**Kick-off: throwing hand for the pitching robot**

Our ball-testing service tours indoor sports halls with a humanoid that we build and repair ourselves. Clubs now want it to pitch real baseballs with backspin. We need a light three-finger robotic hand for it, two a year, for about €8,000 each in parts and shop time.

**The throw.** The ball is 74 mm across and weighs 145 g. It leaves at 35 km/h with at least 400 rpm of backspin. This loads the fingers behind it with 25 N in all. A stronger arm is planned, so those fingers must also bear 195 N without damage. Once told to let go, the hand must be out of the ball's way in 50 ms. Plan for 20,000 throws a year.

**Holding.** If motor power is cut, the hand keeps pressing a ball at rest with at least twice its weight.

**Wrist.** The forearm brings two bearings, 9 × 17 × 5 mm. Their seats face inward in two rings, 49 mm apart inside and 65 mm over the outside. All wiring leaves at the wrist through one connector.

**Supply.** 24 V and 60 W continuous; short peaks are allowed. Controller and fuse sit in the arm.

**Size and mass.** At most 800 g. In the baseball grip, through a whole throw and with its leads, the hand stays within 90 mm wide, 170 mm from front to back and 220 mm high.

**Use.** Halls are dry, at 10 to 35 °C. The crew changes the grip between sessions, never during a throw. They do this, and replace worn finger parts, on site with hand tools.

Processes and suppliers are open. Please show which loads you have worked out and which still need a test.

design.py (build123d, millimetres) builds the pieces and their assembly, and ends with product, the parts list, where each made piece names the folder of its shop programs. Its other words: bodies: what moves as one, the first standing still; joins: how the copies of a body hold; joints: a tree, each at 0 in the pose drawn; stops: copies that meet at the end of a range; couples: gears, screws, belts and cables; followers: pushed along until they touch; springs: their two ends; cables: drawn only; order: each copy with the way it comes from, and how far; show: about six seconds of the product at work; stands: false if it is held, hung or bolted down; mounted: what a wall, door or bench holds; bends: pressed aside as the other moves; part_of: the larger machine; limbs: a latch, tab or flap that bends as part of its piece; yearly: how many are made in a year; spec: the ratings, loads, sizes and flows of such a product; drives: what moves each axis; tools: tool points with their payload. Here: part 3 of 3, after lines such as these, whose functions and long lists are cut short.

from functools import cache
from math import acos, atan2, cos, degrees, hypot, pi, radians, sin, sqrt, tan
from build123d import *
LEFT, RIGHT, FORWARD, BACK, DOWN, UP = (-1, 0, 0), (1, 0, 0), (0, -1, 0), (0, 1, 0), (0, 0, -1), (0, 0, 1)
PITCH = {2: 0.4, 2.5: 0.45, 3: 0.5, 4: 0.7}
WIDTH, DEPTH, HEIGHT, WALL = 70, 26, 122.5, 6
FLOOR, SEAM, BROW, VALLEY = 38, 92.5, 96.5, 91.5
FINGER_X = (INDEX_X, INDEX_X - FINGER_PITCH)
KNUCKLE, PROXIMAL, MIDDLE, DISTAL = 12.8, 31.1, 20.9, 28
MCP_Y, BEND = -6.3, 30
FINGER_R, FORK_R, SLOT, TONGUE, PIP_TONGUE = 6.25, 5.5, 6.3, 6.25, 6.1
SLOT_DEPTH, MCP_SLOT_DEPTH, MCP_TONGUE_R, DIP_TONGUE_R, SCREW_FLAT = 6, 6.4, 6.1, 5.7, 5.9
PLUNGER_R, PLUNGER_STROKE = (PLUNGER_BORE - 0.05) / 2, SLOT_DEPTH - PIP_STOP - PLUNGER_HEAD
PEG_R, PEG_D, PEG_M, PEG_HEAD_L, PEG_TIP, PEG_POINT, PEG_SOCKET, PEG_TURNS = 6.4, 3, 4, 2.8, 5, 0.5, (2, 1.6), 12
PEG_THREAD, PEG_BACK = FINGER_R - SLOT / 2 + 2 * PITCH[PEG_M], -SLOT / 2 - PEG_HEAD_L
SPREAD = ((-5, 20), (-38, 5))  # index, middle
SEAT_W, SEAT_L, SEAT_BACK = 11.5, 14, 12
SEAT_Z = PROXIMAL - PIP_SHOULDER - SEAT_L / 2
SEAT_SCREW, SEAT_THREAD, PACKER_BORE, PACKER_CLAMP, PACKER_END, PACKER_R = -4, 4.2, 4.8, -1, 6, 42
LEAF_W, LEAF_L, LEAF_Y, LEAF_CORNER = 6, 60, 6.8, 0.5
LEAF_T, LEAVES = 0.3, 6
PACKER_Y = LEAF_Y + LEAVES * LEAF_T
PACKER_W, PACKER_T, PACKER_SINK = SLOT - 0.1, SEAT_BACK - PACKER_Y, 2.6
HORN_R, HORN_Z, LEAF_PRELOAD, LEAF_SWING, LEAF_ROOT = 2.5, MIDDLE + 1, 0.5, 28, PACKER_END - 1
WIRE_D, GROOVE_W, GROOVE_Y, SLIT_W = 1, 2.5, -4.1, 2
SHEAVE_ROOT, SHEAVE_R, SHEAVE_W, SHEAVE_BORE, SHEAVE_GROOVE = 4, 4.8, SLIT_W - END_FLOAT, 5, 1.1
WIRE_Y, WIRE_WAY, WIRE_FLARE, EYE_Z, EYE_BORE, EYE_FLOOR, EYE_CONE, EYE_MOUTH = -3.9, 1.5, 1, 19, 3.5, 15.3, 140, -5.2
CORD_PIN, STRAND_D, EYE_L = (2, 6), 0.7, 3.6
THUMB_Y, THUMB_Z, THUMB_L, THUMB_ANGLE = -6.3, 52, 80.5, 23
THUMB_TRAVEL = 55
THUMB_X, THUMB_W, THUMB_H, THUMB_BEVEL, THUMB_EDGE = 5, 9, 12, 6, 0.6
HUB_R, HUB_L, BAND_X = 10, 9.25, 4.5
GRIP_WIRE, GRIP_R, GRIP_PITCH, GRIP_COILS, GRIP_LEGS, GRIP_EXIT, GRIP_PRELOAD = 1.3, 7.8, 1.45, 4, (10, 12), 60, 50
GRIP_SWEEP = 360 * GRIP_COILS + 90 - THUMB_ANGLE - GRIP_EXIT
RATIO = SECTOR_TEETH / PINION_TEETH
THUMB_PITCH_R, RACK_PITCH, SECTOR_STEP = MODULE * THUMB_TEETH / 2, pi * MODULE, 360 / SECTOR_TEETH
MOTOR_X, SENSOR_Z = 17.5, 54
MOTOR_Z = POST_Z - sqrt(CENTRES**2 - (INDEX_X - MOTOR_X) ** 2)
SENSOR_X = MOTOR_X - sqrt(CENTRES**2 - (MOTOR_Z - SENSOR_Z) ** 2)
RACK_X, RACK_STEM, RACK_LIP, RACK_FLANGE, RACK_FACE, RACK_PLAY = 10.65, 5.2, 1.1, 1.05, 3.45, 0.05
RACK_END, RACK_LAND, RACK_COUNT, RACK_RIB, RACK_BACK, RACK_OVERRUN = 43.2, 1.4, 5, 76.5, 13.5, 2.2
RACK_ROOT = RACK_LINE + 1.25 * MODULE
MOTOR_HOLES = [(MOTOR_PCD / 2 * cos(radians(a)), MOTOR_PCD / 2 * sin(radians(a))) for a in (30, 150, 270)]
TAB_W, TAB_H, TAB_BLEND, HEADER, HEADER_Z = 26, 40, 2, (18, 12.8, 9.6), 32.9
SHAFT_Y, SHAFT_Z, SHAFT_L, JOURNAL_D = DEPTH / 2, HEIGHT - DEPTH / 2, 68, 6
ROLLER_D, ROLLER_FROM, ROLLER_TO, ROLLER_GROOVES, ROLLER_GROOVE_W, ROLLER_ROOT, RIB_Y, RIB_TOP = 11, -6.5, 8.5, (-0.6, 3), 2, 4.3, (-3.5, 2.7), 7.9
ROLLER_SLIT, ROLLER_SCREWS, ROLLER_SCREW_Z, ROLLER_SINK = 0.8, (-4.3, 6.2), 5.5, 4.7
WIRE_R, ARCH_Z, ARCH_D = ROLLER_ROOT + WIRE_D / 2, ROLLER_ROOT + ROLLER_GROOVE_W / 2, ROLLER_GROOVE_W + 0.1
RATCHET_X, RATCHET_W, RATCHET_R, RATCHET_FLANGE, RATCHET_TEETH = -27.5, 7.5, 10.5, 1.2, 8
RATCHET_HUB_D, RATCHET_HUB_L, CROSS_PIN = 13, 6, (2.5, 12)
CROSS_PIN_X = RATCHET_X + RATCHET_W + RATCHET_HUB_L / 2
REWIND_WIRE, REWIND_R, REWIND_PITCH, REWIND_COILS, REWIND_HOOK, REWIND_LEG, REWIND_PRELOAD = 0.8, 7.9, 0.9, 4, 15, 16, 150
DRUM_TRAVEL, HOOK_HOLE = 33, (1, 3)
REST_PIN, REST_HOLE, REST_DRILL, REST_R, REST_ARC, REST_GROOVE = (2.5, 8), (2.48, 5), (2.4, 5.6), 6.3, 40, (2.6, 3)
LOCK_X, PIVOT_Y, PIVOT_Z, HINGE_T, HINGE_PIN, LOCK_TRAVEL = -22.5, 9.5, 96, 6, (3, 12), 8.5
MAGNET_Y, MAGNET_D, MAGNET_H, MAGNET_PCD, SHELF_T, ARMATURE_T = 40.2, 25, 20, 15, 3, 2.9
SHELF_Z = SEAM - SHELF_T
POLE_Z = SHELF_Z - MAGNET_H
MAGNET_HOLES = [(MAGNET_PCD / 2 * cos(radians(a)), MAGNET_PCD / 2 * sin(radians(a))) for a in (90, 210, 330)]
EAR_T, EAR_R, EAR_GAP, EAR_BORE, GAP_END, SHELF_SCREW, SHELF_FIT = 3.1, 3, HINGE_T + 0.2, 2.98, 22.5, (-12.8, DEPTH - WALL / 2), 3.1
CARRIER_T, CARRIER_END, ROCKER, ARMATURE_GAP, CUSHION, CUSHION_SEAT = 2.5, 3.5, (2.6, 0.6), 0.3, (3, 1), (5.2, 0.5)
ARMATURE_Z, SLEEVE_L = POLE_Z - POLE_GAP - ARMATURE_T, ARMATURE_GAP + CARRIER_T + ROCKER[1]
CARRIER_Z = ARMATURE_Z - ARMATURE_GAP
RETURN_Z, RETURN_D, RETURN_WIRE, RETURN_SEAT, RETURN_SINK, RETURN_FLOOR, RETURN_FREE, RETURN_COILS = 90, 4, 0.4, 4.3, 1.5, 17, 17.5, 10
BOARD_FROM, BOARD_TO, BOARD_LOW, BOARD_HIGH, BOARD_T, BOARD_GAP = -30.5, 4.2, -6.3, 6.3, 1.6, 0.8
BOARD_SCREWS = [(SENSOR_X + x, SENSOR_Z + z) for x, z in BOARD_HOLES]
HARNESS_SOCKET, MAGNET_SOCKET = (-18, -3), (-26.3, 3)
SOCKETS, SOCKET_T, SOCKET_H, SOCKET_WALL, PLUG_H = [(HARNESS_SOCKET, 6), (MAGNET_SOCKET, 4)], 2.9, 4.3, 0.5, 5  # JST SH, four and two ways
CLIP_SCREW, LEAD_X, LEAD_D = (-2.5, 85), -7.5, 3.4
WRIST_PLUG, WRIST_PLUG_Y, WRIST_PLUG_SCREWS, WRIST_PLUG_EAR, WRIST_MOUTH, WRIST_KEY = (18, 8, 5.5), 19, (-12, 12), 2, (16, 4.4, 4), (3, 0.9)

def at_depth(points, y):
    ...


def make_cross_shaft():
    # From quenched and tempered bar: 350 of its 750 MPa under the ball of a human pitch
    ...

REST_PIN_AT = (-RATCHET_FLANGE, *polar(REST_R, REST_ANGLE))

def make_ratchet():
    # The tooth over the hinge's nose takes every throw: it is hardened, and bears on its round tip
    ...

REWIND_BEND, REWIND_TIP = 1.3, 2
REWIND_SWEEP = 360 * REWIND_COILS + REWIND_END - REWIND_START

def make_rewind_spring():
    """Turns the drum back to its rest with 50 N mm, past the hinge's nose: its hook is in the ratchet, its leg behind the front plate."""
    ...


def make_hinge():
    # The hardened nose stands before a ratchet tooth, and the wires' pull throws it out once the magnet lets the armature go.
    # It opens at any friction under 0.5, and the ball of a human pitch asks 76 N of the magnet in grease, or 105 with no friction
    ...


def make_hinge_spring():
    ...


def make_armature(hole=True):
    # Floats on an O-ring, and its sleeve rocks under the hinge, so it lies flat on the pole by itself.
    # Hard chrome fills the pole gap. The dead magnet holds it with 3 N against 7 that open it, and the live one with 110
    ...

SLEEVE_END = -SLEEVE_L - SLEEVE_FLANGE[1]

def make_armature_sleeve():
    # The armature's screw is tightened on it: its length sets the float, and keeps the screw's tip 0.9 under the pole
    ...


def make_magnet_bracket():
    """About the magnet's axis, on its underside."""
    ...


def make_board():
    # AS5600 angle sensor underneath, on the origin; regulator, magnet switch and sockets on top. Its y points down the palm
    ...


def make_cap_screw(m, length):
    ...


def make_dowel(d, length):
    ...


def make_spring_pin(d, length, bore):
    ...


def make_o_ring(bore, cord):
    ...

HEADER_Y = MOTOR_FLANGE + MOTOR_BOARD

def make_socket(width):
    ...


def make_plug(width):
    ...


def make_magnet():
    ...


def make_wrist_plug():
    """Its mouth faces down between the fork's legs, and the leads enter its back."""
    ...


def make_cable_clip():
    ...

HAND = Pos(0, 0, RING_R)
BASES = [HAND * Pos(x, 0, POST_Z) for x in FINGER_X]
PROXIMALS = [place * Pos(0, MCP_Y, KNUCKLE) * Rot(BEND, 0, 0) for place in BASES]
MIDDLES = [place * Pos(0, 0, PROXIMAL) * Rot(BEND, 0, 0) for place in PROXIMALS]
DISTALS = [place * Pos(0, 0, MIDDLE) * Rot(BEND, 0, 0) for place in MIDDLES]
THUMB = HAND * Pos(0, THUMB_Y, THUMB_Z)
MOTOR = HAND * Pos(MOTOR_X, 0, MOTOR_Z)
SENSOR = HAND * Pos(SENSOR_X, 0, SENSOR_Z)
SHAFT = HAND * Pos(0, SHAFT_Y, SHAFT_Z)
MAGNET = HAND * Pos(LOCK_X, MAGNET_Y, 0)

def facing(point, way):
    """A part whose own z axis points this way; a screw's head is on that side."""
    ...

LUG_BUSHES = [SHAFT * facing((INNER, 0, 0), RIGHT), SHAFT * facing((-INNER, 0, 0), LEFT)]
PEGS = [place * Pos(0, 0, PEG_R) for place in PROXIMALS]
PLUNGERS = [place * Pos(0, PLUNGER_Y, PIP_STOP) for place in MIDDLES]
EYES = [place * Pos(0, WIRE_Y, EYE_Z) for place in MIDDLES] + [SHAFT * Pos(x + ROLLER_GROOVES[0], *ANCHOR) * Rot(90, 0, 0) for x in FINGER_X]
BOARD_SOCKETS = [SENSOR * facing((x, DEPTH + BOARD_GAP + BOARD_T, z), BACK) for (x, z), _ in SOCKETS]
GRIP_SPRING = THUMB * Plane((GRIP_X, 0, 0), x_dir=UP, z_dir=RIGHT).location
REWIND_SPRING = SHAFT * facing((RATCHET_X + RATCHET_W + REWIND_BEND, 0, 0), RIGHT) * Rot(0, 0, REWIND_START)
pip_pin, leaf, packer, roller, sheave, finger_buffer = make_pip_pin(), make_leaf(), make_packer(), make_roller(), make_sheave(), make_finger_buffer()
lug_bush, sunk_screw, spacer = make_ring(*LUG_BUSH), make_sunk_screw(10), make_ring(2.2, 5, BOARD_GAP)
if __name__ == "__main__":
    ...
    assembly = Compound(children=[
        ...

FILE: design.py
        *[place * facing((0, LEAF_Y + (k + 1) * LEAF_T, SEAT_Z), FORWARD) * leaf for place in PROXIMALS for k in range(LEAVES)],  # Leaf
        *[place * facing((0, PACKER_Y, SEAT_Z), BACK) * packer for place in PROXIMALS],  # Packer
        *[place * facing((0, SEAT_BACK - PACKER_SINK, SEAT_Z + SEAT_SCREW), BACK) * make_cap_screw(2.5, 6) for place in PROXIMALS],  # Packer screw
        SHAFT * make_cross_shaft(),  # Cross shaft-1
        *[place * lug_bush for place in LUG_BUSHES],  # Lug bush
        *[SHAFT * Pos(x, 0, 0) * roller for x in FINGER_X],  # Roller
        *[SHAFT * facing((x + dx, RIB_Y[1], ROLLER_SCREW_Z), BACK) * make_cap_screw(2.5, 6) for x in FINGER_X for dx in ROLLER_SCREWS],  # Roller screw
        SHAFT * Pos(RATCHET_X, 0, 0) * make_ratchet(),  # Ratchet-1
        SHAFT * Pos(CROSS_PIN_X, 0, -CROSS_PIN[1] / 2) * make_spring_pin(*CROSS_PIN, 1.5),  # Cross pin-1
        SHAFT * Pos(RATCHET_X + REST_HOLE[1], 0, 0) * facing(REST_PIN_AT, LEFT) * make_dowel(*REST_PIN),  # Rest pin-1
        REWIND_SPRING * make_rewind_spring(),  # Rewind spring-1
        MAGNET * Pos(0, 0, SHELF_Z) * make_magnet_bracket(),  # Magnet bracket-1
        HAND * Pos(*SHELF_SCREW, SEAM) * make_cap_screw(3, 8),  # Shelf screw-1
        MAGNET * Pos(0, 0, POLE_Z) * make_magnet(),  # Electromagnet-1
        MAGNET * Pos(0, 0, SEAM) * make_cap_screw(4, 10),  # Magnet centre screw-1
        *[MAGNET * Pos(x, y, SEAM) * make_cap_screw(3, 6) for x, y in MAGNET_HOLES],  # Magnet screw
        HAND * Pos(LOCK_X, 0, 0) * make_hinge(),  # Hinge-1
        HAND * facing((LOCK_X - HINGE_PIN[1] / 2, PIVOT_Y, PIVOT_Z), RIGHT) * make_dowel(*HINGE_PIN),  # Hinge pin-1
        MAGNET * Pos(0, 0, CARRIER_Z + (ARMATURE_GAP - CUSHION_SEAT[1]) / 2) * make_o_ring(*CUSHION),  # Armature cushion-1
        MAGNET * Pos(0, 0, ARMATURE_Z) * make_armature(),  # Armature-1
        MAGNET * Pos(0, 0, ARMATURE_Z) * make_armature_sleeve(),  # Armature sleeve-1
        MAGNET * facing((0, 0, ARMATURE_Z + SLEEVE_END), DOWN) * make_cap_screw(2, 6),  # Armature screw-1
        HAND * facing((LOCK_X, WALL - RETURN_SINK, RETURN_Z), BACK) * make_hinge_spring(),  # Hinge spring-1
        SENSOR * facing((0, DEPTH + BOARD_GAP, 0), BACK) * make_board(),  # Board-1
        *[HAND * facing((x, DEPTH, z), BACK) * spacer for x, z in BOARD_SCREWS],  # Board spacer
        *[HAND * facing((x, DEPTH + BOARD_GAP + BOARD_T, z), BACK) * make_cap_screw(2, 6) for x, z in BOARD_SCREWS],  # Board screw
        BOARD_SOCKETS[0] * make_socket(SOCKETS[0][1]),  # Harness socket-1
        BOARD_SOCKETS[1] * make_socket(SOCKETS[1][1]),  # Magnet socket-1
        BOARD_SOCKETS[0] * Pos(0, 0, 2 * SOCKET_WALL) * make_plug(SOCKETS[0][1]),  # Harness plug-1
        BOARD_SOCKETS[1] * Pos(0, 0, 2 * SOCKET_WALL) * make_plug(SOCKETS[1][1]),  # Magnet plug-1
        HAND * facing(at_depth([CLIP_SCREW], DEPTH)[0], BACK) * make_cable_clip(),  # Cable clip-1
        HAND * facing(at_depth([CLIP_SCREW], DEPTH + 1.6)[0], BACK) * make_cap_screw(2, 6),  # Clip screw-1
        HAND * facing((0, WRIST_PLUG_Y, FLOOR - WALL), DOWN) * make_wrist_plug(),  # Wrist connector-1
        *[HAND * facing((x, WRIST_PLUG_Y, FLOOR - WALL - WRIST_PLUG_EAR), DOWN) * make_cap_screw(2, 6) for x in WRIST_PLUG_SCREWS],  # Connector screw
    ])


def spot(place, x=0, y=0, z=0):
    return [round(v, 3) for v in (place * Pos(x, y, z)).position]


def heading(place, way):
    return [round(b - a, 3) for a, b in zip(spot(place), spot(place, *way))]


def copies(name, *numbers):
    return [f"{name}-{n}" for n in numbers]


def put(names, way, travel):
    return {"put": names, "from": list(way), "travel": travel}


def made(folder, material, finish, **more):
    return {"folder": folder, "material": material, "finish": finish, **more}


def thread(m, start, end, male=False):
    return {"male": male, "d": m, "pitch": PITCH[m], "from": list(start), "to": list(end)}


def pack(n):
    """A finger's leaves, from the horn to the packer."""
    return copies("Leaf", *range((n - 1) * LEAVES + 1, n * LEAVES + 1))


def finger_bodies(name, n):
    return {
        f"{name} base": [f"Finger base-{n}", f"Stop screw-{n}", f"Sheave spacer-{n}"],
        f"{name} sheave": [f"Sheave-{n}"],
        f"{name} proximal": [f"Proximal link-{n}", f"Joint screw-{n}", *pack(n), f"Packer-{n}", f"Packer screw-{n}", *copies("Bush", 2 * n - 1, 2 * n)],
        f"{name} peg": [f"Knuckle screw-{n}"],
        f"{name} middle": [f"Middle link-{n}", f"PIP pin-{n}", f"Pin clip-{n}", f"Cord pin-{n}", f"Finger buffer-{n}"],
        f"{name} plunger": [f"Finger plunger-{n}"],
        f"{name} distal": [f"Distal link-{n}", f"Joint screw-{n + 2}"],
    }


def hinge_joint(name, on, moves, place, axis, **more):
    return {"name": name, "type": "hinge", "on": on, "moves": moves, "at": spot(place), "axis": list(axis), **more}


MCP_FOLD, DIP_FOLD = 93, 73  # where the forks meet their tongues
PEG_OUT, SHEAVE_PITCH_R = 360 * PEG_TURNS, SHEAVE_ROOT + WIRE_D / 2


def finger_joints(name, n):
    # The knuckle's clamp holds the hand's own throw at any angle; for a human pitch the knuckle screw pegs it at 30 degrees, and for other angles it is taken out
    base, proximal, middle, distal, sheave, peg, plunger = (f"{name} {part}" for part in ("base", "proximal", "middle", "distal", "sheave", "peg", "plunger"))
    return [
        hinge_joint(f"{name} spread", "palm", base, BASES[n - 1], BACK, range=list(SPREAD[n - 1]), holds_by=[f"Base spring-{n}", f"Finger base-{n}"]),
        hinge_joint(sheave, base, sheave, PROXIMALS[n - 1], LEFT),
        hinge_joint(f"{name} MCP", base, proximal, PROXIMALS[n - 1], RIGHT, range=[-BEND, MCP_FOLD - BEND], after={"thumb": THUMB_TRAVEL, peg: PEG_OUT}, holds_by=[f"Proximal link-{n}", f"Finger base-{n}"]),
        {"name": peg, "type": "screw", "on": proximal, "moves": peg, "at": spot(PEGS[n - 1]), "axis": list(LEFT), "pitch": PITCH[PEG_M], "range": [0, PEG_OUT], "comes_out": True},
        hinge_joint(f"{name} PIP", proximal, middle, MIDDLES[n - 1], LEFT, range=[0, BEND], holds_by="load", after={"lock": LOCK_TRAVEL}),
        {"name": plunger, "type": "slide", "on": middle, "moves": plunger, "at": spot(PLUNGERS[n - 1]), "axis": heading(PLUNGERS[n - 1], UP), "range": [0, PLUNGER_STROKE], "holds_by": "load"},
        hinge_joint(f"{name} DIP", middle, distal, DISTALS[n - 1], RIGHT, range=[-BEND, DIP_FOLD - BEND], holds_by=[f"Distal link-{n}", f"Middle link-{n}"]),
    ]


def finger_stops(name, n):
    plunger, proximal, middle = f"Finger plunger-{n}", f"Proximal link-{n}", f"Middle link-{n}"
    stops = [("PIP", 0, plunger, proximal), ("PIP", BEND, middle, proximal), ("plunger", 0, plunger, proximal), ("plunger", PLUNGER_STROKE, plunger, middle)]
    return [{"joint": f"{name} {joint}", "at": at, "between": pair} for joint, at, *pair in stops]


def finger_settings(spread, mcp, dip):
    return {f"{name} {joint}": value for name, side in zip(FINGERS, (1, -1)) for joint, value in (("spread", side * spread), ("MCP", mcp), ("DIP", dip))}


def pegs(turned_out):
    return {f"{name} peg": turned_out for name in FINGERS}


def leaf_limbs(n):
    free, root = [[-LEAF_W, PACKER_END, -1], [LEAF_W, LEAF_L, LEAF_T + 1]], spot(PROXIMALS[n - 1], 0, PACKER_Y, SEAT_Z + LEAF_ROOT)
    return [{"name": f"{leaf} bend", "of": leaf, "box": free, "at": root, "axis": list(LEFT), "range": [0, LEAF_SWING]} for leaf in pack(n)]


def leaf_followers(n):
    # The horn presses the first leaf, and each leaf the next
    bends = [f"{leaf} bend" for leaf in pack(n)]
    return [{"joint": bend, "between": [bend, pusher], "toward": -1} for bend, pusher in zip(bends, [f"Middle link-{n}", *bends])]


def lock_wire(name, n):
    # From the middle link's pin, under the sheave, half round the roller and through its rib to the roller's pin. It has no knot and no bonded end:
    # it is laid as an endless loop of Vectran, like a bowstring, and served to 1 mm between its two eyes. 1100 N over the pins, for a pull of 475
    middle, proximal, base, groove = MIDDLES[n - 1], PROXIMALS[n - 1], BASES[n - 1], SHAFT * Pos(FINGER_X[n - 1] + ROLLER_GROOVES[0], 0, 0)
    wrap = proximal * Rot(-1.5 * BEND, 0, 0)
    return {"d": WIRE_D, "finish": "dark grey plastic", "through": [
        [f"{name} middle", spot(EYES[n - 1], 0, 0, -EYE_L), heading(middle, DOWN)],
        [f"{name} middle", spot(middle, 0, WIRE_Y, SLOT_DEPTH + WIRE_FLARE), heading(middle, DOWN)],
        [f"{name} proximal", spot(proximal, 0, -FINGER_R, PROXIMAL), heading(proximal, (0, 0.06, -1))],
        [f"{name} proximal", spot(proximal, 0, -SHEAVE_PITCH_R, 0), heading(proximal, DOWN)],
        [f"{name} sheave", spot(wrap, 0, 0, -SHEAVE_PITCH_R), heading(wrap, BACK)],
        [f"{name} base", spot(base, 0, MCP_Y, KNUCKLE - SHEAVE_PITCH_R), list(BACK)],
        ["drum", spot(groove, 0, 0, -WIRE_R), list(BACK)],
        ["drum", spot(groove, 0, WIRE_R, 0), list(UP)],
        ["drum", spot(groove, 0, 0, WIRE_R), list(FORWARD)],
        ["drum", spot(EYES[n + 1], 0, 0, -EYE_L), list(FORWARD)],
    ]}


def wire_eye(body, place):
    """From the end of the serving, round the pin and back."""
    r = (CORD_PIN[0] + STRAND_D) / 2
    points = [((0, 0, -EYE_L), UP), ((0, r, 0), UP), ((0, 0, r), FORWARD), ((0, -r, 0), DOWN), ((0, 0, -EYE_L), DOWN)]
    return {"d": STRAND_D, "finish": "dark grey plastic", "through": [[body, spot(place, *point), heading(place, way)] for point, way in points]}


def lead(d, points):
    return {"d": d, "finish": "black rubber", "through": [["palm", spot(HAND, *point), list(way)] for point, way in points]}


def finger_steps(n):
    proximal, middle, distal = PROXIMALS[n - 1], MIDDLES[n - 1], DISTALS[n - 1]
    return [
        {"put": [f"Proximal link-{n}"]},
        put([f"Bush-{2 * n - 1}"], LEFT, 8), put([f"Bush-{2 * n}"], RIGHT, 8),
        {"group": f"middle link {n}", "steps": [
            {"put": [f"Middle link-{n}"]}, put([f"Cord pin-{n}"], RIGHT, 10), put([f"Finger buffer-{n}"], heading(middle, DOWN), 22), put([f"Finger plunger-{n}"], heading(middle, DOWN), 16),
        ]},
        put([f"@middle link {n}"], heading(middle, UP), 15), put([f"PIP pin-{n}"], RIGHT, 18), put([f"Pin clip-{n}"], heading(middle, FORWARD), 8),
        put([f"Distal link-{n}"], heading(distal, UP), 15), put([f"Joint screw-{n + 2}"], RIGHT, 14),
        *[put([leaf], heading(proximal, BACK), 8) for leaf in pack(n)],
        put([f"Packer-{n}"], heading(proximal, BACK), 8), put([f"Packer screw-{n}"], heading(proximal, BACK), 12),
        {"group": f"base {n}", "steps": [
            {"put": [f"Finger base-{n}"]},
            {"group": f"sheave {n}", "steps": [{"put": [f"Sheave spacer-{n}"]}, put([f"Sheave-{n}"], RIGHT, 4)]}, put([f"@sheave {n}"], UP, 12),
        ]},
        put([f"@base {n}"], DOWN, 15), put([f"Joint screw-{n}"], RIGHT, 14), put([f"Knuckle screw-{n}"], LEFT, 13),
    ]


def bearing(kind, n):
    return [f"{kind} bearing inner-{n}", f"{kind} bearing outer-{n}"]


ALLOY, STAINLESS, STEEL, TOUGH_STEEL, GEAR_STEEL = "aluminium 7075-T6", "stainless steel 303", "steel C45", "alloy steel 42CrMo4", "case-hardening steel 16MnCr5"
GREY, PALE, RED, BLUE = "#a4a4a6 anodised aluminium", "#aaaab8 anodised aluminium", "#a8525c anodised aluminium", "#3f5ba8 anodised aluminium"
BLACK, PHOSPHATED = "blackened steel", "#8e8e90 phosphated steel"
MOTOR_NAME = "maxon EC 45 flat brushless motor 24 V 50 W with Hall sensors"
FINGERS = {"index": 1, "middle finger": 2}
RACK_RATE, BALL_LOAD, BALL_CONTACT = radians(THUMB_PITCH_R), 195, 12
PLUG_Y, LEAD_Y, SOCKET_Y = DEPTH + HEADER_Y + 13.4, DEPTH + 2.6, DEPTH + BOARD_GAP + BOARD_T + 2 * SOCKET_WALL + PLUG_H
PLUG_Z, LEAD_BEND = MOTOR_Z + HEADER_Z, 10.5
WRIST_LEAD = (WRIST_PLUG_Y + WRIST_PLUG[1] / 2, FLOOR - WALL - WRIST_PLUG[2] / 2)

product = {
    "name": "Three-finger pitching hand",
    "yearly": 2,
    "part_of": "forearm of a pitching humanoid robot",
    "stands": False,
    "mounted": ["Fork-1"],
    "pieces": {
        "Fork": made("fork", ALLOY, GREY),
        "Front plate": made("front_plate", ALLOY, GREY),
        "Rear frame": made("rear_frame", ALLOY, GREY),
        "Lug": made("lug", ALLOY, GREY),
        "Finger post": made("finger_post", TOUGH_STEEL, "nickel"),
        "Finger base": made("finger_base", ALLOY, RED),
        "Proximal link": made("proximal_link", ALLOY, RED, threads=[thread(PEG_M, (-FINGER_R, 0, PEG_R), (PEG_THREAD - FINGER_R, 0, PEG_R))]),
        "Middle link": made("middle_link", ALLOY, RED),
        "Distal link": made("distal_link", ALLOY, RED),
        "PIP pin": made("pip_pin", TOUGH_STEEL, "nickel"),
        "Leaf": made("leaf", "spring steel", BLACK, flexible=True),  # C100S strip, 1700 MPa
        "Finger plunger": made("finger_plunger", TOUGH_STEEL, "nickel"),
        "Finger buffer": made("finger_buffer", "rubber", "black rubber"),  # polyurethane, 90 Shore A
        "Knuckle screw": made("knuckle_screw", TOUGH_STEEL, BLACK, threads=[thread(PEG_M, (PEG_BACK, 0, 0), (-SLOT / 2, 0, 0), male=True)]),
        "Sheave spacer": made("sheave_spacer", STAINLESS, "stainless steel"),
        "Sheave": made("sheave", "phosphor bronze", "phosphor bronze"),
        "Packer": made("packer", ALLOY, RED),
        "Thumb": made("thumb", ALLOY, BLUE),
        "Thumb axle": made("thumb_axle", STEEL, "#3f5ba8 paint"),
        "Thumb bracket": made("thumb_bracket", ALLOY, GREY),
        "Grip spring": made("grip_spring", "spring steel", "spring steel", flexible=True),
        "Spring mandrel": made("spring_mandrel", STAINLESS, "stainless steel"),
        "Thumb buffer": made("thumb_buffer", "rubber", "black rubber"),  # polyurethane, 95 Shore A
        "Lower thumb buffer": made("lower_buffer", "rubber", "black rubber"),  # polyurethane, 95 Shore A
        "Pinion": made("pinion", GEAR_STEEL, "#1818b4 blued steel"),
        "Drive sector": made("drive_sector", ALLOY, PALE),
        "Sensor sector": made("sensor_sector", ALLOY, PALE),
        "Sensor shaft": made("sensor_shaft", STAINLESS, "stainless steel"),
        # All teeth, the rack's slot, the sheaves, the plungers, the leaves and horns, and the hinge's nose and pin run in molybdenum disulphide grease
        "Rack": made("rack", TOUGH_STEEL, "nickel"),
        "Rack shoe": made("rack_shoe", "acetal (POM)", "#c8c8cc plastic"),
        "Cross shaft": made("cross_shaft", TOUGH_STEEL, "nickel"),
        "Roller": made("roller", ALLOY, GREY),
        "Ratchet": made("ratchet", TOUGH_STEEL, PHOSPHATED),
        "Rewind spring": made("rewind_spring", "spring steel", "spring steel", flexible=True),
        "Hinge": made("hinge", TOUGH_STEEL, PHOSPHATED),
        "Hinge spring": made("hinge_spring", "spring steel", "spring steel"),
        "Armature": made("armature", "mild steel S235", "chrome"),
        "Armature sleeve": made("armature_sleeve", STAINLESS, "stainless steel"),
        "Magnet bracket": made("magnet_bracket", ALLOY, PALE),
        "Board": made("board", "FR4", "green"),
        "Motor stator": {"bought": MOTOR_NAME, "finish": "aluminium", "grams": 52, "threads": [thread(3, (x, 0, z), (x, 5, z)) for x, z in MOTOR_HOLES]},
        "Motor rotor": {"bought": MOTOR_NAME, "finish": "#383838 paint", "grams": 51},
        "Motor board": {"bought": MOTOR_NAME, "finish": "#7fa862 plastic", "grams": 4},
        "Motor header": {"bought": MOTOR_NAME, "finish": "#a0a0a0 plastic", "grams": 3},
        "Motor plug": {"bought": "keyed 8-way plug, 4.2 pitch, 9 A", "finish": "#a0a0a0 plastic", "grams": 2},
        "Electromagnet": {"bought": "holding electromagnet 25 x 20, 24 V 4 W, 140 N", "finish": "#8e92a8 paint", "material": "steel", "grams": 60, "threads": [
            thread(4, (0, 0, MAGNET_H), (0, 0, MAGNET_H - 8)), *[thread(3, (x, y, MAGNET_H), (x, y, MAGNET_H - 5)) for x, y in MAGNET_HOLES]]},
        "Sensor magnet": {"bought": "MAGNET 4x2"},  # magnetised across its diameter
        "Wrist connector": {"bought": "keyed 16-way flange connector, 2 mm pitch, 3 A a contact", "finish": "black plastic", "grams": 2},
        "Harness socket": {"bought": "JST SH socket BM04B-SRSS, 4 ways, 1 A", "finish": "white plastic", "grams": 0.1},
        "Magnet socket": {"bought": "JST SH socket BM02B-SRSS, 2 ways, 1 A", "finish": "white plastic", "grams": 0.1},
        "Harness plug": {"bought": "keyed JST SH plug SHR-04V, 1 A", "finish": "white plastic", "grams": 0.1},
        "Magnet plug": {"bought": "keyed JST SH plug SHR-02V, 1 A", "finish": "white plastic", "grams": 0.1},
        "Cable clip": {"bought": "nylon P-clip for 3.5 mm cable", "finish": "black plastic", "material": "PA6", "grams": 0.1},
        "Gear bearing inner": {"bought": "flanged ball bearing MF106ZZ 6 x 10 x 3", "finish": "steel", "grams": 0.3},
        "Gear bearing outer": {"bought": "flanged ball bearing MF106ZZ 6 x 10 x 3", "finish": "steel", "grams": 0.5},
        "Thumb bearing inner": {"bought": "flanged ball bearing MF105ZZ 5 x 10 x 4", "finish": "steel", "grams": 0.4},
        "Thumb bearing outer": {"bought": "flanged ball bearing MF105ZZ 5 x 10 x 4", "finish": "steel", "grams": 1},
        **{name: {"bought": "polymer plain bush iglidur GSM-0304-03, 3 x 4.5 x 3", "finish": "dark grey plastic", "material": "PA6-GF30", "grams": 0.04} for name in ("Bush", "Pinion bush")},
        "Lug bush": {"bought": "polymer plain bush iglidur GSM-0608-05, 6 x 8 x 5", "finish": "black plastic", "material": "PA6-GF30", "grams": 0.16},
        "Armature cushion": {"bought": "ORING 3x1"},
        "Cord pin": {"bought": "hardened dowel pin ISO 8734, 2 m6 x 6", "finish": "steel", "material": "steel", "grams": 0.15},
        "Base spring": {"bought": "two nested disc springs DIN 2093 A, 8 x 4.2 x 0.4, 420 N, drawn flat", "finish": BLACK, "material": "spring steel", "grams": 0.23},
        "Base washer": {"bought": "large washer ISO 7093, 2.7 x 8 x 0.8", "finish": "#5c666e paint", "material": "steel", "grams": 0.28},
        "Board spacer": {"bought": "nylon washer 2.2 x 5 x 0.8", "finish": "white plastic", "material": "PA6", "grams": 0.02},
        "Pin clip": {"bought": "DIN6799 2.3"},
        "Cross pin": {"bought": "slotted spring pin ISO 8752, 2.5 x 12", "finish": BLACK, "material": "spring steel", "grams": 0.3},
        # Round the lugs' rear screws, these locate lugs and magnet bracket, and so the ratchet against the hinge
        "Lug dowel": {"bought": "light slotted spring pin ISO 13337, 4 x 5", "finish": BLACK, "material": "spring steel", "grams": 0.2},
        "Long lug dowel": {"bought": "light slotted spring pin ISO 13337, 4 x 8", "finish": BLACK, "material": "spring steel", "grams": 0.3},
        "Hinge pin": {"bought": "ISO2338 3x12"},
        "Rest pin": {"bought": "ISO2338 2.5x8"},
        # The hand is flung at every throw: all screws have a dry patch of thread locker
        "Bracket screw": {"bought": "ISO4762 M2.5x6", "finish": "stainless steel"},
        "Base screw": {"bought": "ISO7380 M2.5x6", "finish": PHOSPHATED},  # class 10.9, tightened to 0.6 Nm
        # Its tip stays under the rack's overrun
        "Short fork screw": {"bought": "socket cap screw M3 x 10, cut to 9", "finish": BLACK, "material": "steel", "grams": 0.9, "threads": [thread(3, (0, 0, 0), (0, 0, -9), male=True)]},
        **{name: {"bought": size, "finish": BLACK} for name, size in {
            "Palm screw": "ISO4762 M3x10", "Fork screw": "ISO4762 M3x10", "Floor screw": "ISO4762 M3x12", "Lug screw": "ISO4762 M2.5x12",
            "Long lug screw": "ISO4762 M2.5x16", "Motor screw": "ISO10642 M3x10", "Pinion screw": "ISO4026 M2.5x3", "Sector screw": "ISO4026 M3x4",
            "Axle screw": "ISO7380 M3x5", "Flange screw": "ISO4762 M2.5x8", "Stop screw": "ISO4762 M3x10", "Joint screw": "ISO4762 M3x12",
            "Packer screw": "ISO4762 M2.5x6", "Shelf screw": "ISO4762 M3x8", "Magnet centre screw": "ISO4762 M4x10",
            "Magnet screw": "ISO4762 M3x6", "Armature screw": "ISO4762 M2x6", "Board screw": "ISO4762 M2x6", "Clip screw": "ISO4762 M2x6",
            "Connector screw": "ISO4762 M2x6", "Roller screw": "ISO4762 M2.5x6",
        }.items()},
    },
    "bodies": {
        "palm": ["Fork-1", "Front plate-1", "Rear frame-1"],
        "thumb": ["Thumb-1", *copies("Thumb bearing outer", 1, 2)],
        "rack": ["Rack-1"],
        "sector": ["Drive sector-1", *copies("Gear bearing outer", 1, 2)],
        "rotor": ["Motor rotor-1", "Pinion-1", "Pinion screw-1"],
        "sensor": ["Sensor sector-1", "Sensor shaft-1", "Sector screw-1", "Sensor magnet-1", *copies("Gear bearing inner", 3, 4)],
        "drum": ["Cross shaft-1", "Ratchet-1", "Cross pin-1", "Rest pin-1", *copies("Roller", 1, 2), *copies("Roller screw", 1, 2, 3, 4), *copies("Cord pin", 3, 4)],
        "hinge": ["Hinge-1", "Armature-1", "Armature cushion-1", "Armature sleeve-1", "Armature screw-1"],
        **{body: members for name, n in FINGERS.items() for body, members in finger_bodies(name, n).items()},
    },
    "joins": [
        *[[f"Finger post-{n}", "Front plate-1", "press"] for n in (1, 2)],
        *[[f"Bush-{n}", f"Proximal link-{(n + 1) // 2}", "press"] for n in (1, 2, 3, 4)],
        *[[f"Thumb bearing outer-{n}", "Thumb-1", "press"] for n in (1, 2)],
        *[[f"Gear bearing outer-{n}", "Drive sector-1", "press"] for n in (1, 2)],
        *[[f"Lug bush-{n}", f"Lug-{n}", "press"] for n in (1, 2)],
        *[[f"Roller-{n}", "Cross shaft-1", "clamp"] for n in (1, 2)],
        *[join for n in (1, 2) for join in ([f"Cord pin-{n}", f"Middle link-{n}", "press"], [f"Cord pin-{n + 2}", f"Roller-{n}", "press"])],
        ["Thumb buffer-1", "Rear frame-1", "glue"], ["Lower thumb buffer-1", "Fork-1", "glue"],
        ["Pinion-1", "Motor rotor-1", "glue"], ["Pinion bush-1", "Front plate-1", "press"],
        *[[f"Pin clip-{n}", f"PIP pin-{n}", "snap"] for n in (1, 2)],
        ["Gear bearing outer-3", "Front plate-1", "press"], ["Gear bearing outer-4", "Rear frame-1", "press"],
        ["Cross pin-1", "Ratchet-1", "press"], ["Rest pin-1", "Ratchet-1", "press"], ["Hinge pin-1", "Magnet bracket-1", "press"],
        ["Lug dowel-1", "Rear frame-1", "press"], ["Long lug dowel-1", "Rear frame-1", "press"], ["Rack shoe-1", "Finger post-2", "press"],
        *[join for name in ("Harness", "Magnet") for join in ([f"{name} socket-1", "Board-1", "solder"], [f"{name} plug-1", f"{name} socket-1", "press"])],
        ["Sensor magnet-1", "Sensor shaft-1", "glue"], ["Motor plug-1", "Motor header-1", "press"],
    ],

    "joints": [
        hinge_joint("thumb", "palm", "thumb", THUMB * Pos(THUMB_X + HUB_L / 2, 0, 0), RIGHT, range=[0, THUMB_TRAVEL]),
        {"name": "rack", "type": "slide", "on": "palm", "moves": "rack", "at": spot(HAND, RACK_X, RACK_ROOT, RACK_RIB), "axis": list(UP), "range": [0, RACK_RATE * THUMB_TRAVEL]},
        hinge_joint("sector", "palm", "sector", BASES[0] * Pos(0, SHAFT_Y, 0), BACK),
        hinge_joint("rotor", "palm", "rotor", MOTOR * Pos(0, DEPTH, 0), BACK),
        hinge_joint("sensor", "palm", "sensor", SENSOR * Pos(0, SHAFT_Y, 0), BACK),
        hinge_joint("lock", "palm", "hinge", HAND * Pos(LOCK_X, PIVOT_Y, PIVOT_Z), LEFT, range=[0, LOCK_TRAVEL]),
        hinge_joint("drum", "palm", "drum", SHAFT, LEFT, range=[0, DRUM_TRAVEL], after={"lock": LOCK_TRAVEL}),
        *[joint for name, n in FINGERS.items() for joint in finger_joints(name, n)],
    ],
    # The motor drives, through sector and rack; the train is listed from the thumb backwards
    "couples": [
        {"follows": "rack", "drive": "thumb", "ratio": RACK_RATE, "between": ["Rack-1", "Thumb-1"]},
        {"follows": "sector", "drive": "rack", "ratio": 1 / RACK_RATE, "between": ["Drive sector-1", "Rack-1"]},
        {"follows": "rotor", "drive": "sector", "ratio": -RATIO, "between": ["Pinion-1", "Drive sector-1"]},
        {"follows": "sensor", "drive": "rotor", "ratio": -1 / RATIO, "between": ["Sensor sector-1", "Pinion-1"]},
        # The wires only pull: the ball straightens the fingers, which turn the drum, and the springs bring both back
        *[{"follows": f"{name} PIP", "drive": "drum", "ratio": BEND / DRUM_TRAVEL, "cable": True} for name in FINGERS],
        *[{"follows": f"{name} sheave", "drive": "drum", "ratio": WIRE_R / SHEAVE_PITCH_R, "cable": True} for name in FINGERS],
    ],
    # The thumb's buffers catch the rotor's energy one mesh from the motor; the train has room for 14 degrees of their stroke at the closed end, and 10 at the open one
    "stops": [
        {"joint": "thumb", "at": 0, "between": ["Sensor sector-1", "Thumb buffer-1"]},
        {"joint": "thumb", "at": THUMB_TRAVEL, "between": ["Sensor sector-1", "Lower thumb buffer-1"]},
        {"joint": "lock", "at": 0, "between": ["Armature-1", "Electromagnet-1"]},
        {"joint": "lock", "at": LOCK_TRAVEL, "between": ["Hinge-1", "Magnet bracket-1"]},
        {"joint": "drum", "at": 0, "between": ["Rest pin-1", "Lug-2"]},
        *[stop for name, n in FINGERS.items() for stop in finger_stops(name, n)],
    ],
    "springs": [
        {"copy": "Grip spring-1", "from": ["palm", spot(GRIP_SPRING, GRIP_R, -GRIP_LEGS[0], 0)],
         "to": ["thumb", spot(GRIP_SPRING * Rot(0, 0, GRIP_SWEEP), GRIP_R, GRIP_LEGS[1], GRIP_PITCH * GRIP_SWEEP / 360)]},
        {"copy": "Rewind spring-1", "from": ["palm", spot(REWIND_SPRING * Rot(0, 0, REWIND_SWEEP), REWIND_R, REWIND_LEG, REWIND_PITCH * REWIND_SWEEP / 360)],
         "to": ["drum", spot(REWIND_SPRING, REWIND_R, -REWIND_BEND, -REWIND_BEND - REWIND_TIP)]},
        {"copy": "Hinge spring-1", "from": ["palm", spot(HAND, LOCK_X, WALL - RETURN_SINK, RETURN_Z)], "to": ["hinge", spot(HAND, LOCK_X, RETURN_FLOOR, RETURN_Z)]},
    ],
    "bends": [[f"Finger buffer-{n}", f"Finger plunger-{n}"] for n in (1, 2)],
    "limbs": [*leaf_limbs(1), *leaf_limbs(2)],
    "followers": [*leaf_followers(1), *leaf_followers(2)],
    # 83 mNm at 2.3 A and 200 mNm at 6 A, times 4.2, and 0.8 for three meshes and the rack's slot; 5250 rpm under load
    "drives": [{"joint": "thumb", "by": ["Motor stator-1", "Motor rotor-1"], "rated": 0.28, "peak": 0.67, "speed": 7500, "brake": False}],
    "tools": [{"on": "Thumb-1", "at": spot(THUMB * Rot(-THUMB_ANGLE, 0, 0), THUMB_X + THUMB_W / 2, -54, THUMB_H / 2), "payload_kg": 0.145}],
    # The motor controller, the fuse and the stop button are in the arm; all rails come in at the wrist connector.
    # Motor, 24 V, 2.3 A and 6 A peak: three phases on two contacts each, by the motor lead.
    # The stop button cuts this rail and shorts the phases, which brakes the thumb as the grip spring closes it.
    # Hall sensors, 5 V, 20 mA, from the controller: five cores of the motor lead.
    # Board, 24 V, 0.2 A, left on until the arm is still: board lead to J1 (24 V, ground, thumb angle, lock command).
    # Angle sensor U1, 5 V, 7 mA, from regulator U2. Electromagnet, 0.17 A: switched by Q1 with a Zener clamp, magnet lead to J2.
    "cables": [
        *[lock_wire(name, n) for name, n in FINGERS.items()],
        *[wire_eye(body, place) for body, place in zip([*[f"{name} middle" for name in FINGERS], "drum", "drum"], EYES)],
        lead(LEAD_D, [  # motor lead
            ((MOTOR_X, PLUG_Y, PLUG_Z), BACK), (((MOTOR_X + LEAD_X) / 2, PLUG_Y + (MOTOR_X - LEAD_X) / 2, PLUG_Z), LEFT), ((LEAD_X, PLUG_Y, PLUG_Z), FORWARD),
            ((LEAD_X, LEAD_Y + LEAD_BEND, PLUG_Z), FORWARD), ((LEAD_X, LEAD_Y, PLUG_Z - LEAD_BEND), DOWN), ((LEAD_X, LEAD_Y, MOTOR_Z + 6), DOWN),
            ((LEAD_X, WRIST_LEAD[0] + LEAD_BEND, SENSOR_Z + BOARD_HIGH), DOWN), ((2, WRIST_LEAD[0] + LEAD_BEND, WRIST_LEAD[1] + LEAD_BEND), DOWN), ((2, *WRIST_LEAD), FORWARD),
        ]),
        lead(2.2, [  # board lead
            ((SENSOR_X + HARNESS_SOCKET[0], SOCKET_Y, SENSOR_Z + HARNESS_SOCKET[1]), BACK), ((SENSOR_X + HARNESS_SOCKET[0], SOCKET_Y + 8, SENSOR_Z + HARNESS_SOCKET[1] - 8), DOWN),
            ((-12, SOCKET_Y + 3, WRIST_LEAD[1] + 1.5), (0.75, -0.6, -0.3)), ((-4, *WRIST_LEAD), FORWARD),
        ]),
        lead(1.4, [  # magnet lead
            ((LOCK_X - MAGNET_D / 2, MAGNET_Y, SHELF_Z - 5), LEFT), ((LOCK_X - MAGNET_D / 2 - 5, MAGNET_Y, SHELF_Z - 10), DOWN), ((LOCK_X - MAGNET_D / 2 - 4, MAGNET_Y + 3, POLE_Z - 5), (0.3, 0, -1)),
            ((SENSOR_X + MAGNET_SOCKET[0], SOCKET_Y, SENSOR_Z + MAGNET_SOCKET[1]), FORWARD),
        ]),
    ],
    "order": [
        {"put": ["Rear frame-1"]},
        put(bearing("Gear", 4), FORWARD, 20), put(["Thumb buffer-1"], FORWARD, 15),
        {"group": "motor", "steps": [
            {"put": ["Motor stator-1", "Motor rotor-1", "Motor board-1", "Motor header-1"]}, put(["Pinion-1"], FORWARD, 22), put(["Pinion screw-1"], UP, 6),
        ]},
        put(["@motor"], BACK, 25), put(copies("Motor screw", 1, 2, 3), FORWARD, 20),
        {"group": "board", "steps": [{"put": ["Board-1"]}, put(["Harness socket-1", "Magnet socket-1"], BACK, 6)]},
        put(copies("Board spacer", 1, 2), BACK, 10), put(["@board"], BACK, 30), put(copies("Board screw", 1, 2), BACK, 30),
        {"group": "sensor", "steps": [
            {"put": ["Sensor shaft-1"]}, put(["Sensor magnet-1"], BACK, 5), put(["Sensor sector-1"], FORWARD, 20), put(["Sector screw-1"], LEFT, 8),
        ]},
        # The sensor sector rests on its upper buffer, and so sets the pinion for the drive sector, which is pinned to the front plate
        put(["@sensor"], FORWARD, 25),
        {"group": "fork", "steps": [{"put": ["Fork-1"]}, put(["Lower thumb buffer-1"], UP, 6)]}, put(["@fork"], DOWN, 10),
        {"put": ["Floor screw-1"], "path": [[0, 0, 12.5], [0, -20, 0]]}, {"put": ["Floor screw-2"], "path": [[0, 0, 12.5], [0, -20, 0]]},
        {"group": "front", "steps": [
            {"put": ["Front plate-1"]}, put(["Rack-1"], UP, 62), put(copies("Finger post", 1, 2), BACK, 16), put(bearing("Gear", 3), BACK, 10), put(["Pinion bush-1"], BACK, 6),
            {"group": "sector", "steps": [{"put": ["Drive sector-1"]}, put(bearing("Gear", 1), FORWARD, 6), put(bearing("Gear", 2), BACK, 6)]},
            put(["@sector"], BACK, 20), put(["Rack shoe-1"], BACK, 20),
        ]},
        put(["@front"], FORWARD, 25), put(copies("Palm screw", 1, 2, 3, 4), FORWARD, 14), put([*copies("Fork screw", 1, 2), "Short fork screw-1"], DOWN, 12),
        put(["Wrist connector-1"], DOWN, 10), put(copies("Connector screw", 1, 2), DOWN, 10),
        {"group": "lock", "steps": [
            {"put": ["Magnet bracket-1"]}, put(["Electromagnet-1"], DOWN, 10), put(["Magnet centre screw-1"], UP, 12), put(copies("Magnet screw", 1, 2, 3), UP, 10),
            {"group": "hinge", "steps": [
                {"put": ["Hinge-1"]}, put(["Armature sleeve-1"], DOWN, 5), put(["Armature cushion-1"], UP, 5), put(["Armature-1"], UP, 5), put(["Armature screw-1"], DOWN, 8),
            ]},
            put(["@hinge"], FORWARD, 30), put(["Hinge pin-1"], LEFT, 20), put(["Hinge spring-1"], FORWARD, 15),
        ]},
        put(["@lock"], BACK, 35), put(["Lug dowel-1", "Long lug dowel-1"], UP, 10), put(["Shelf screw-1"], UP, 12),
        {"group": "cross shaft", "steps": [
            {"put": ["Cross shaft-1"]},
            {"group": "ratchet", "steps": [{"put": ["Ratchet-1"]}, put(["Rest pin-1"], LEFT, 8)]},
            put(["@ratchet"], LEFT, 22), put(["Cross pin-1"], UP, 16), put(["Rewind spring-1"], RIGHT, 60),
            put(["Roller-2"], RIGHT, 45), put(["Roller-1"], RIGHT, 22), put(copies("Roller screw", 1, 2, 3, 4), BACK, 10),
            {"group": "right lug", "steps": [{"put": ["Lug-1"]}, put(["Lug bush-1"], LEFT, 8)]}, put(["@right lug"], RIGHT, 8),
            {"group": "left lug", "steps": [{"put": ["Lug-2"]}, put(["Lug bush-2"], RIGHT, 8)]}, put(["@left lug"], LEFT, 8),
        ]},
        put(["@cross shaft"], UP, 25), put([*copies("Lug screw", 1, 2), *copies("Long lug screw", 1, 2)], UP, 35),
        {"group": "thumb", "steps": [
            {"put": ["Thumb axle-1"]},
            {"group": "hub", "steps": [{"put": ["Thumb-1"]}, put(bearing("Thumb", 1), LEFT, 6), put(bearing("Thumb", 2), RIGHT, 6)]},
            put(["@hub"], LEFT, 12), put(["Spring mandrel-1"], LEFT, 5), put(["Axle screw-1"], LEFT, 8), put(["Grip spring-1"], LEFT, 10),
            put(["Thumb bracket-1"], RIGHT, 6), put(copies("Flange screw", 1, 2, 3, 4), RIGHT, 10),
        ]},
        put(["@thumb"], FORWARD, 15), put(copies("Bracket screw", 1, 2), FORWARD, 20),
        *[step for name, n in FINGERS.items() for step in (
            {"group": name, "steps": finger_steps(n)}, put([f"@{name}"], FORWARD, 15),
            put([f"Base spring-{n}"], FORWARD, 10), put([f"Base washer-{n}"], FORWARD, 10), put([f"Base screw-{n}", f"Stop screw-{n}"], FORWARD, 15),
        )],
        # Each wire is hooked in its middle link as the finger is built; now its other eye is led round the roller and pinned
        put(copies("Cord pin", 3, 4), LEFT, 7),
        put(["Motor plug-1", "Harness plug-1", "Magnet plug-1"], BACK, 25), put(["Cable clip-1"], BACK, 30), put(["Clip screw-1"], BACK, 30),
    ],
    "show": [
        {"move": {"thumb": 45, **pegs(PEG_OUT)}, "seconds": 0.6},
        {"move": finger_settings(spread=10, mcp=12, dip=-25), "seconds": 0.8},
        {"move": finger_settings(spread=0, mcp=0, dip=0), "seconds": 0.8},
        {"move": {"thumb": 14, **pegs(0)}, "seconds": 0.8},
        {"move": {"thumb": THUMB_TRAVEL, "lock": LOCK_TRAVEL}, "seconds": 0.8},
        {"move": {"drum": DRUM_TRAVEL}, "seconds": 0.9},
        {"move": {"drum": 0}, "seconds": 0.5},
        {"move": {"thumb": 0, "lock": 0}, "seconds": 1},
    ],
    "spec": {
        "grams": 620,
        "volts": 24,
        "watts": 60,
        "size": [None, 133, 185],
        # The hand's own throw of 35 km/h asks 25 N; the two fingers must bear the ball of a human pitch without damage
        "loads": [{"on": f"Distal link-{n}", "newtons": BALL_LOAD / 2, "way": heading(place, BACK), "at": spot(place, 0, -FINGER_R, BALL_CONTACT)} for n, place in enumerate(DISTALS, 1)],
    },
}
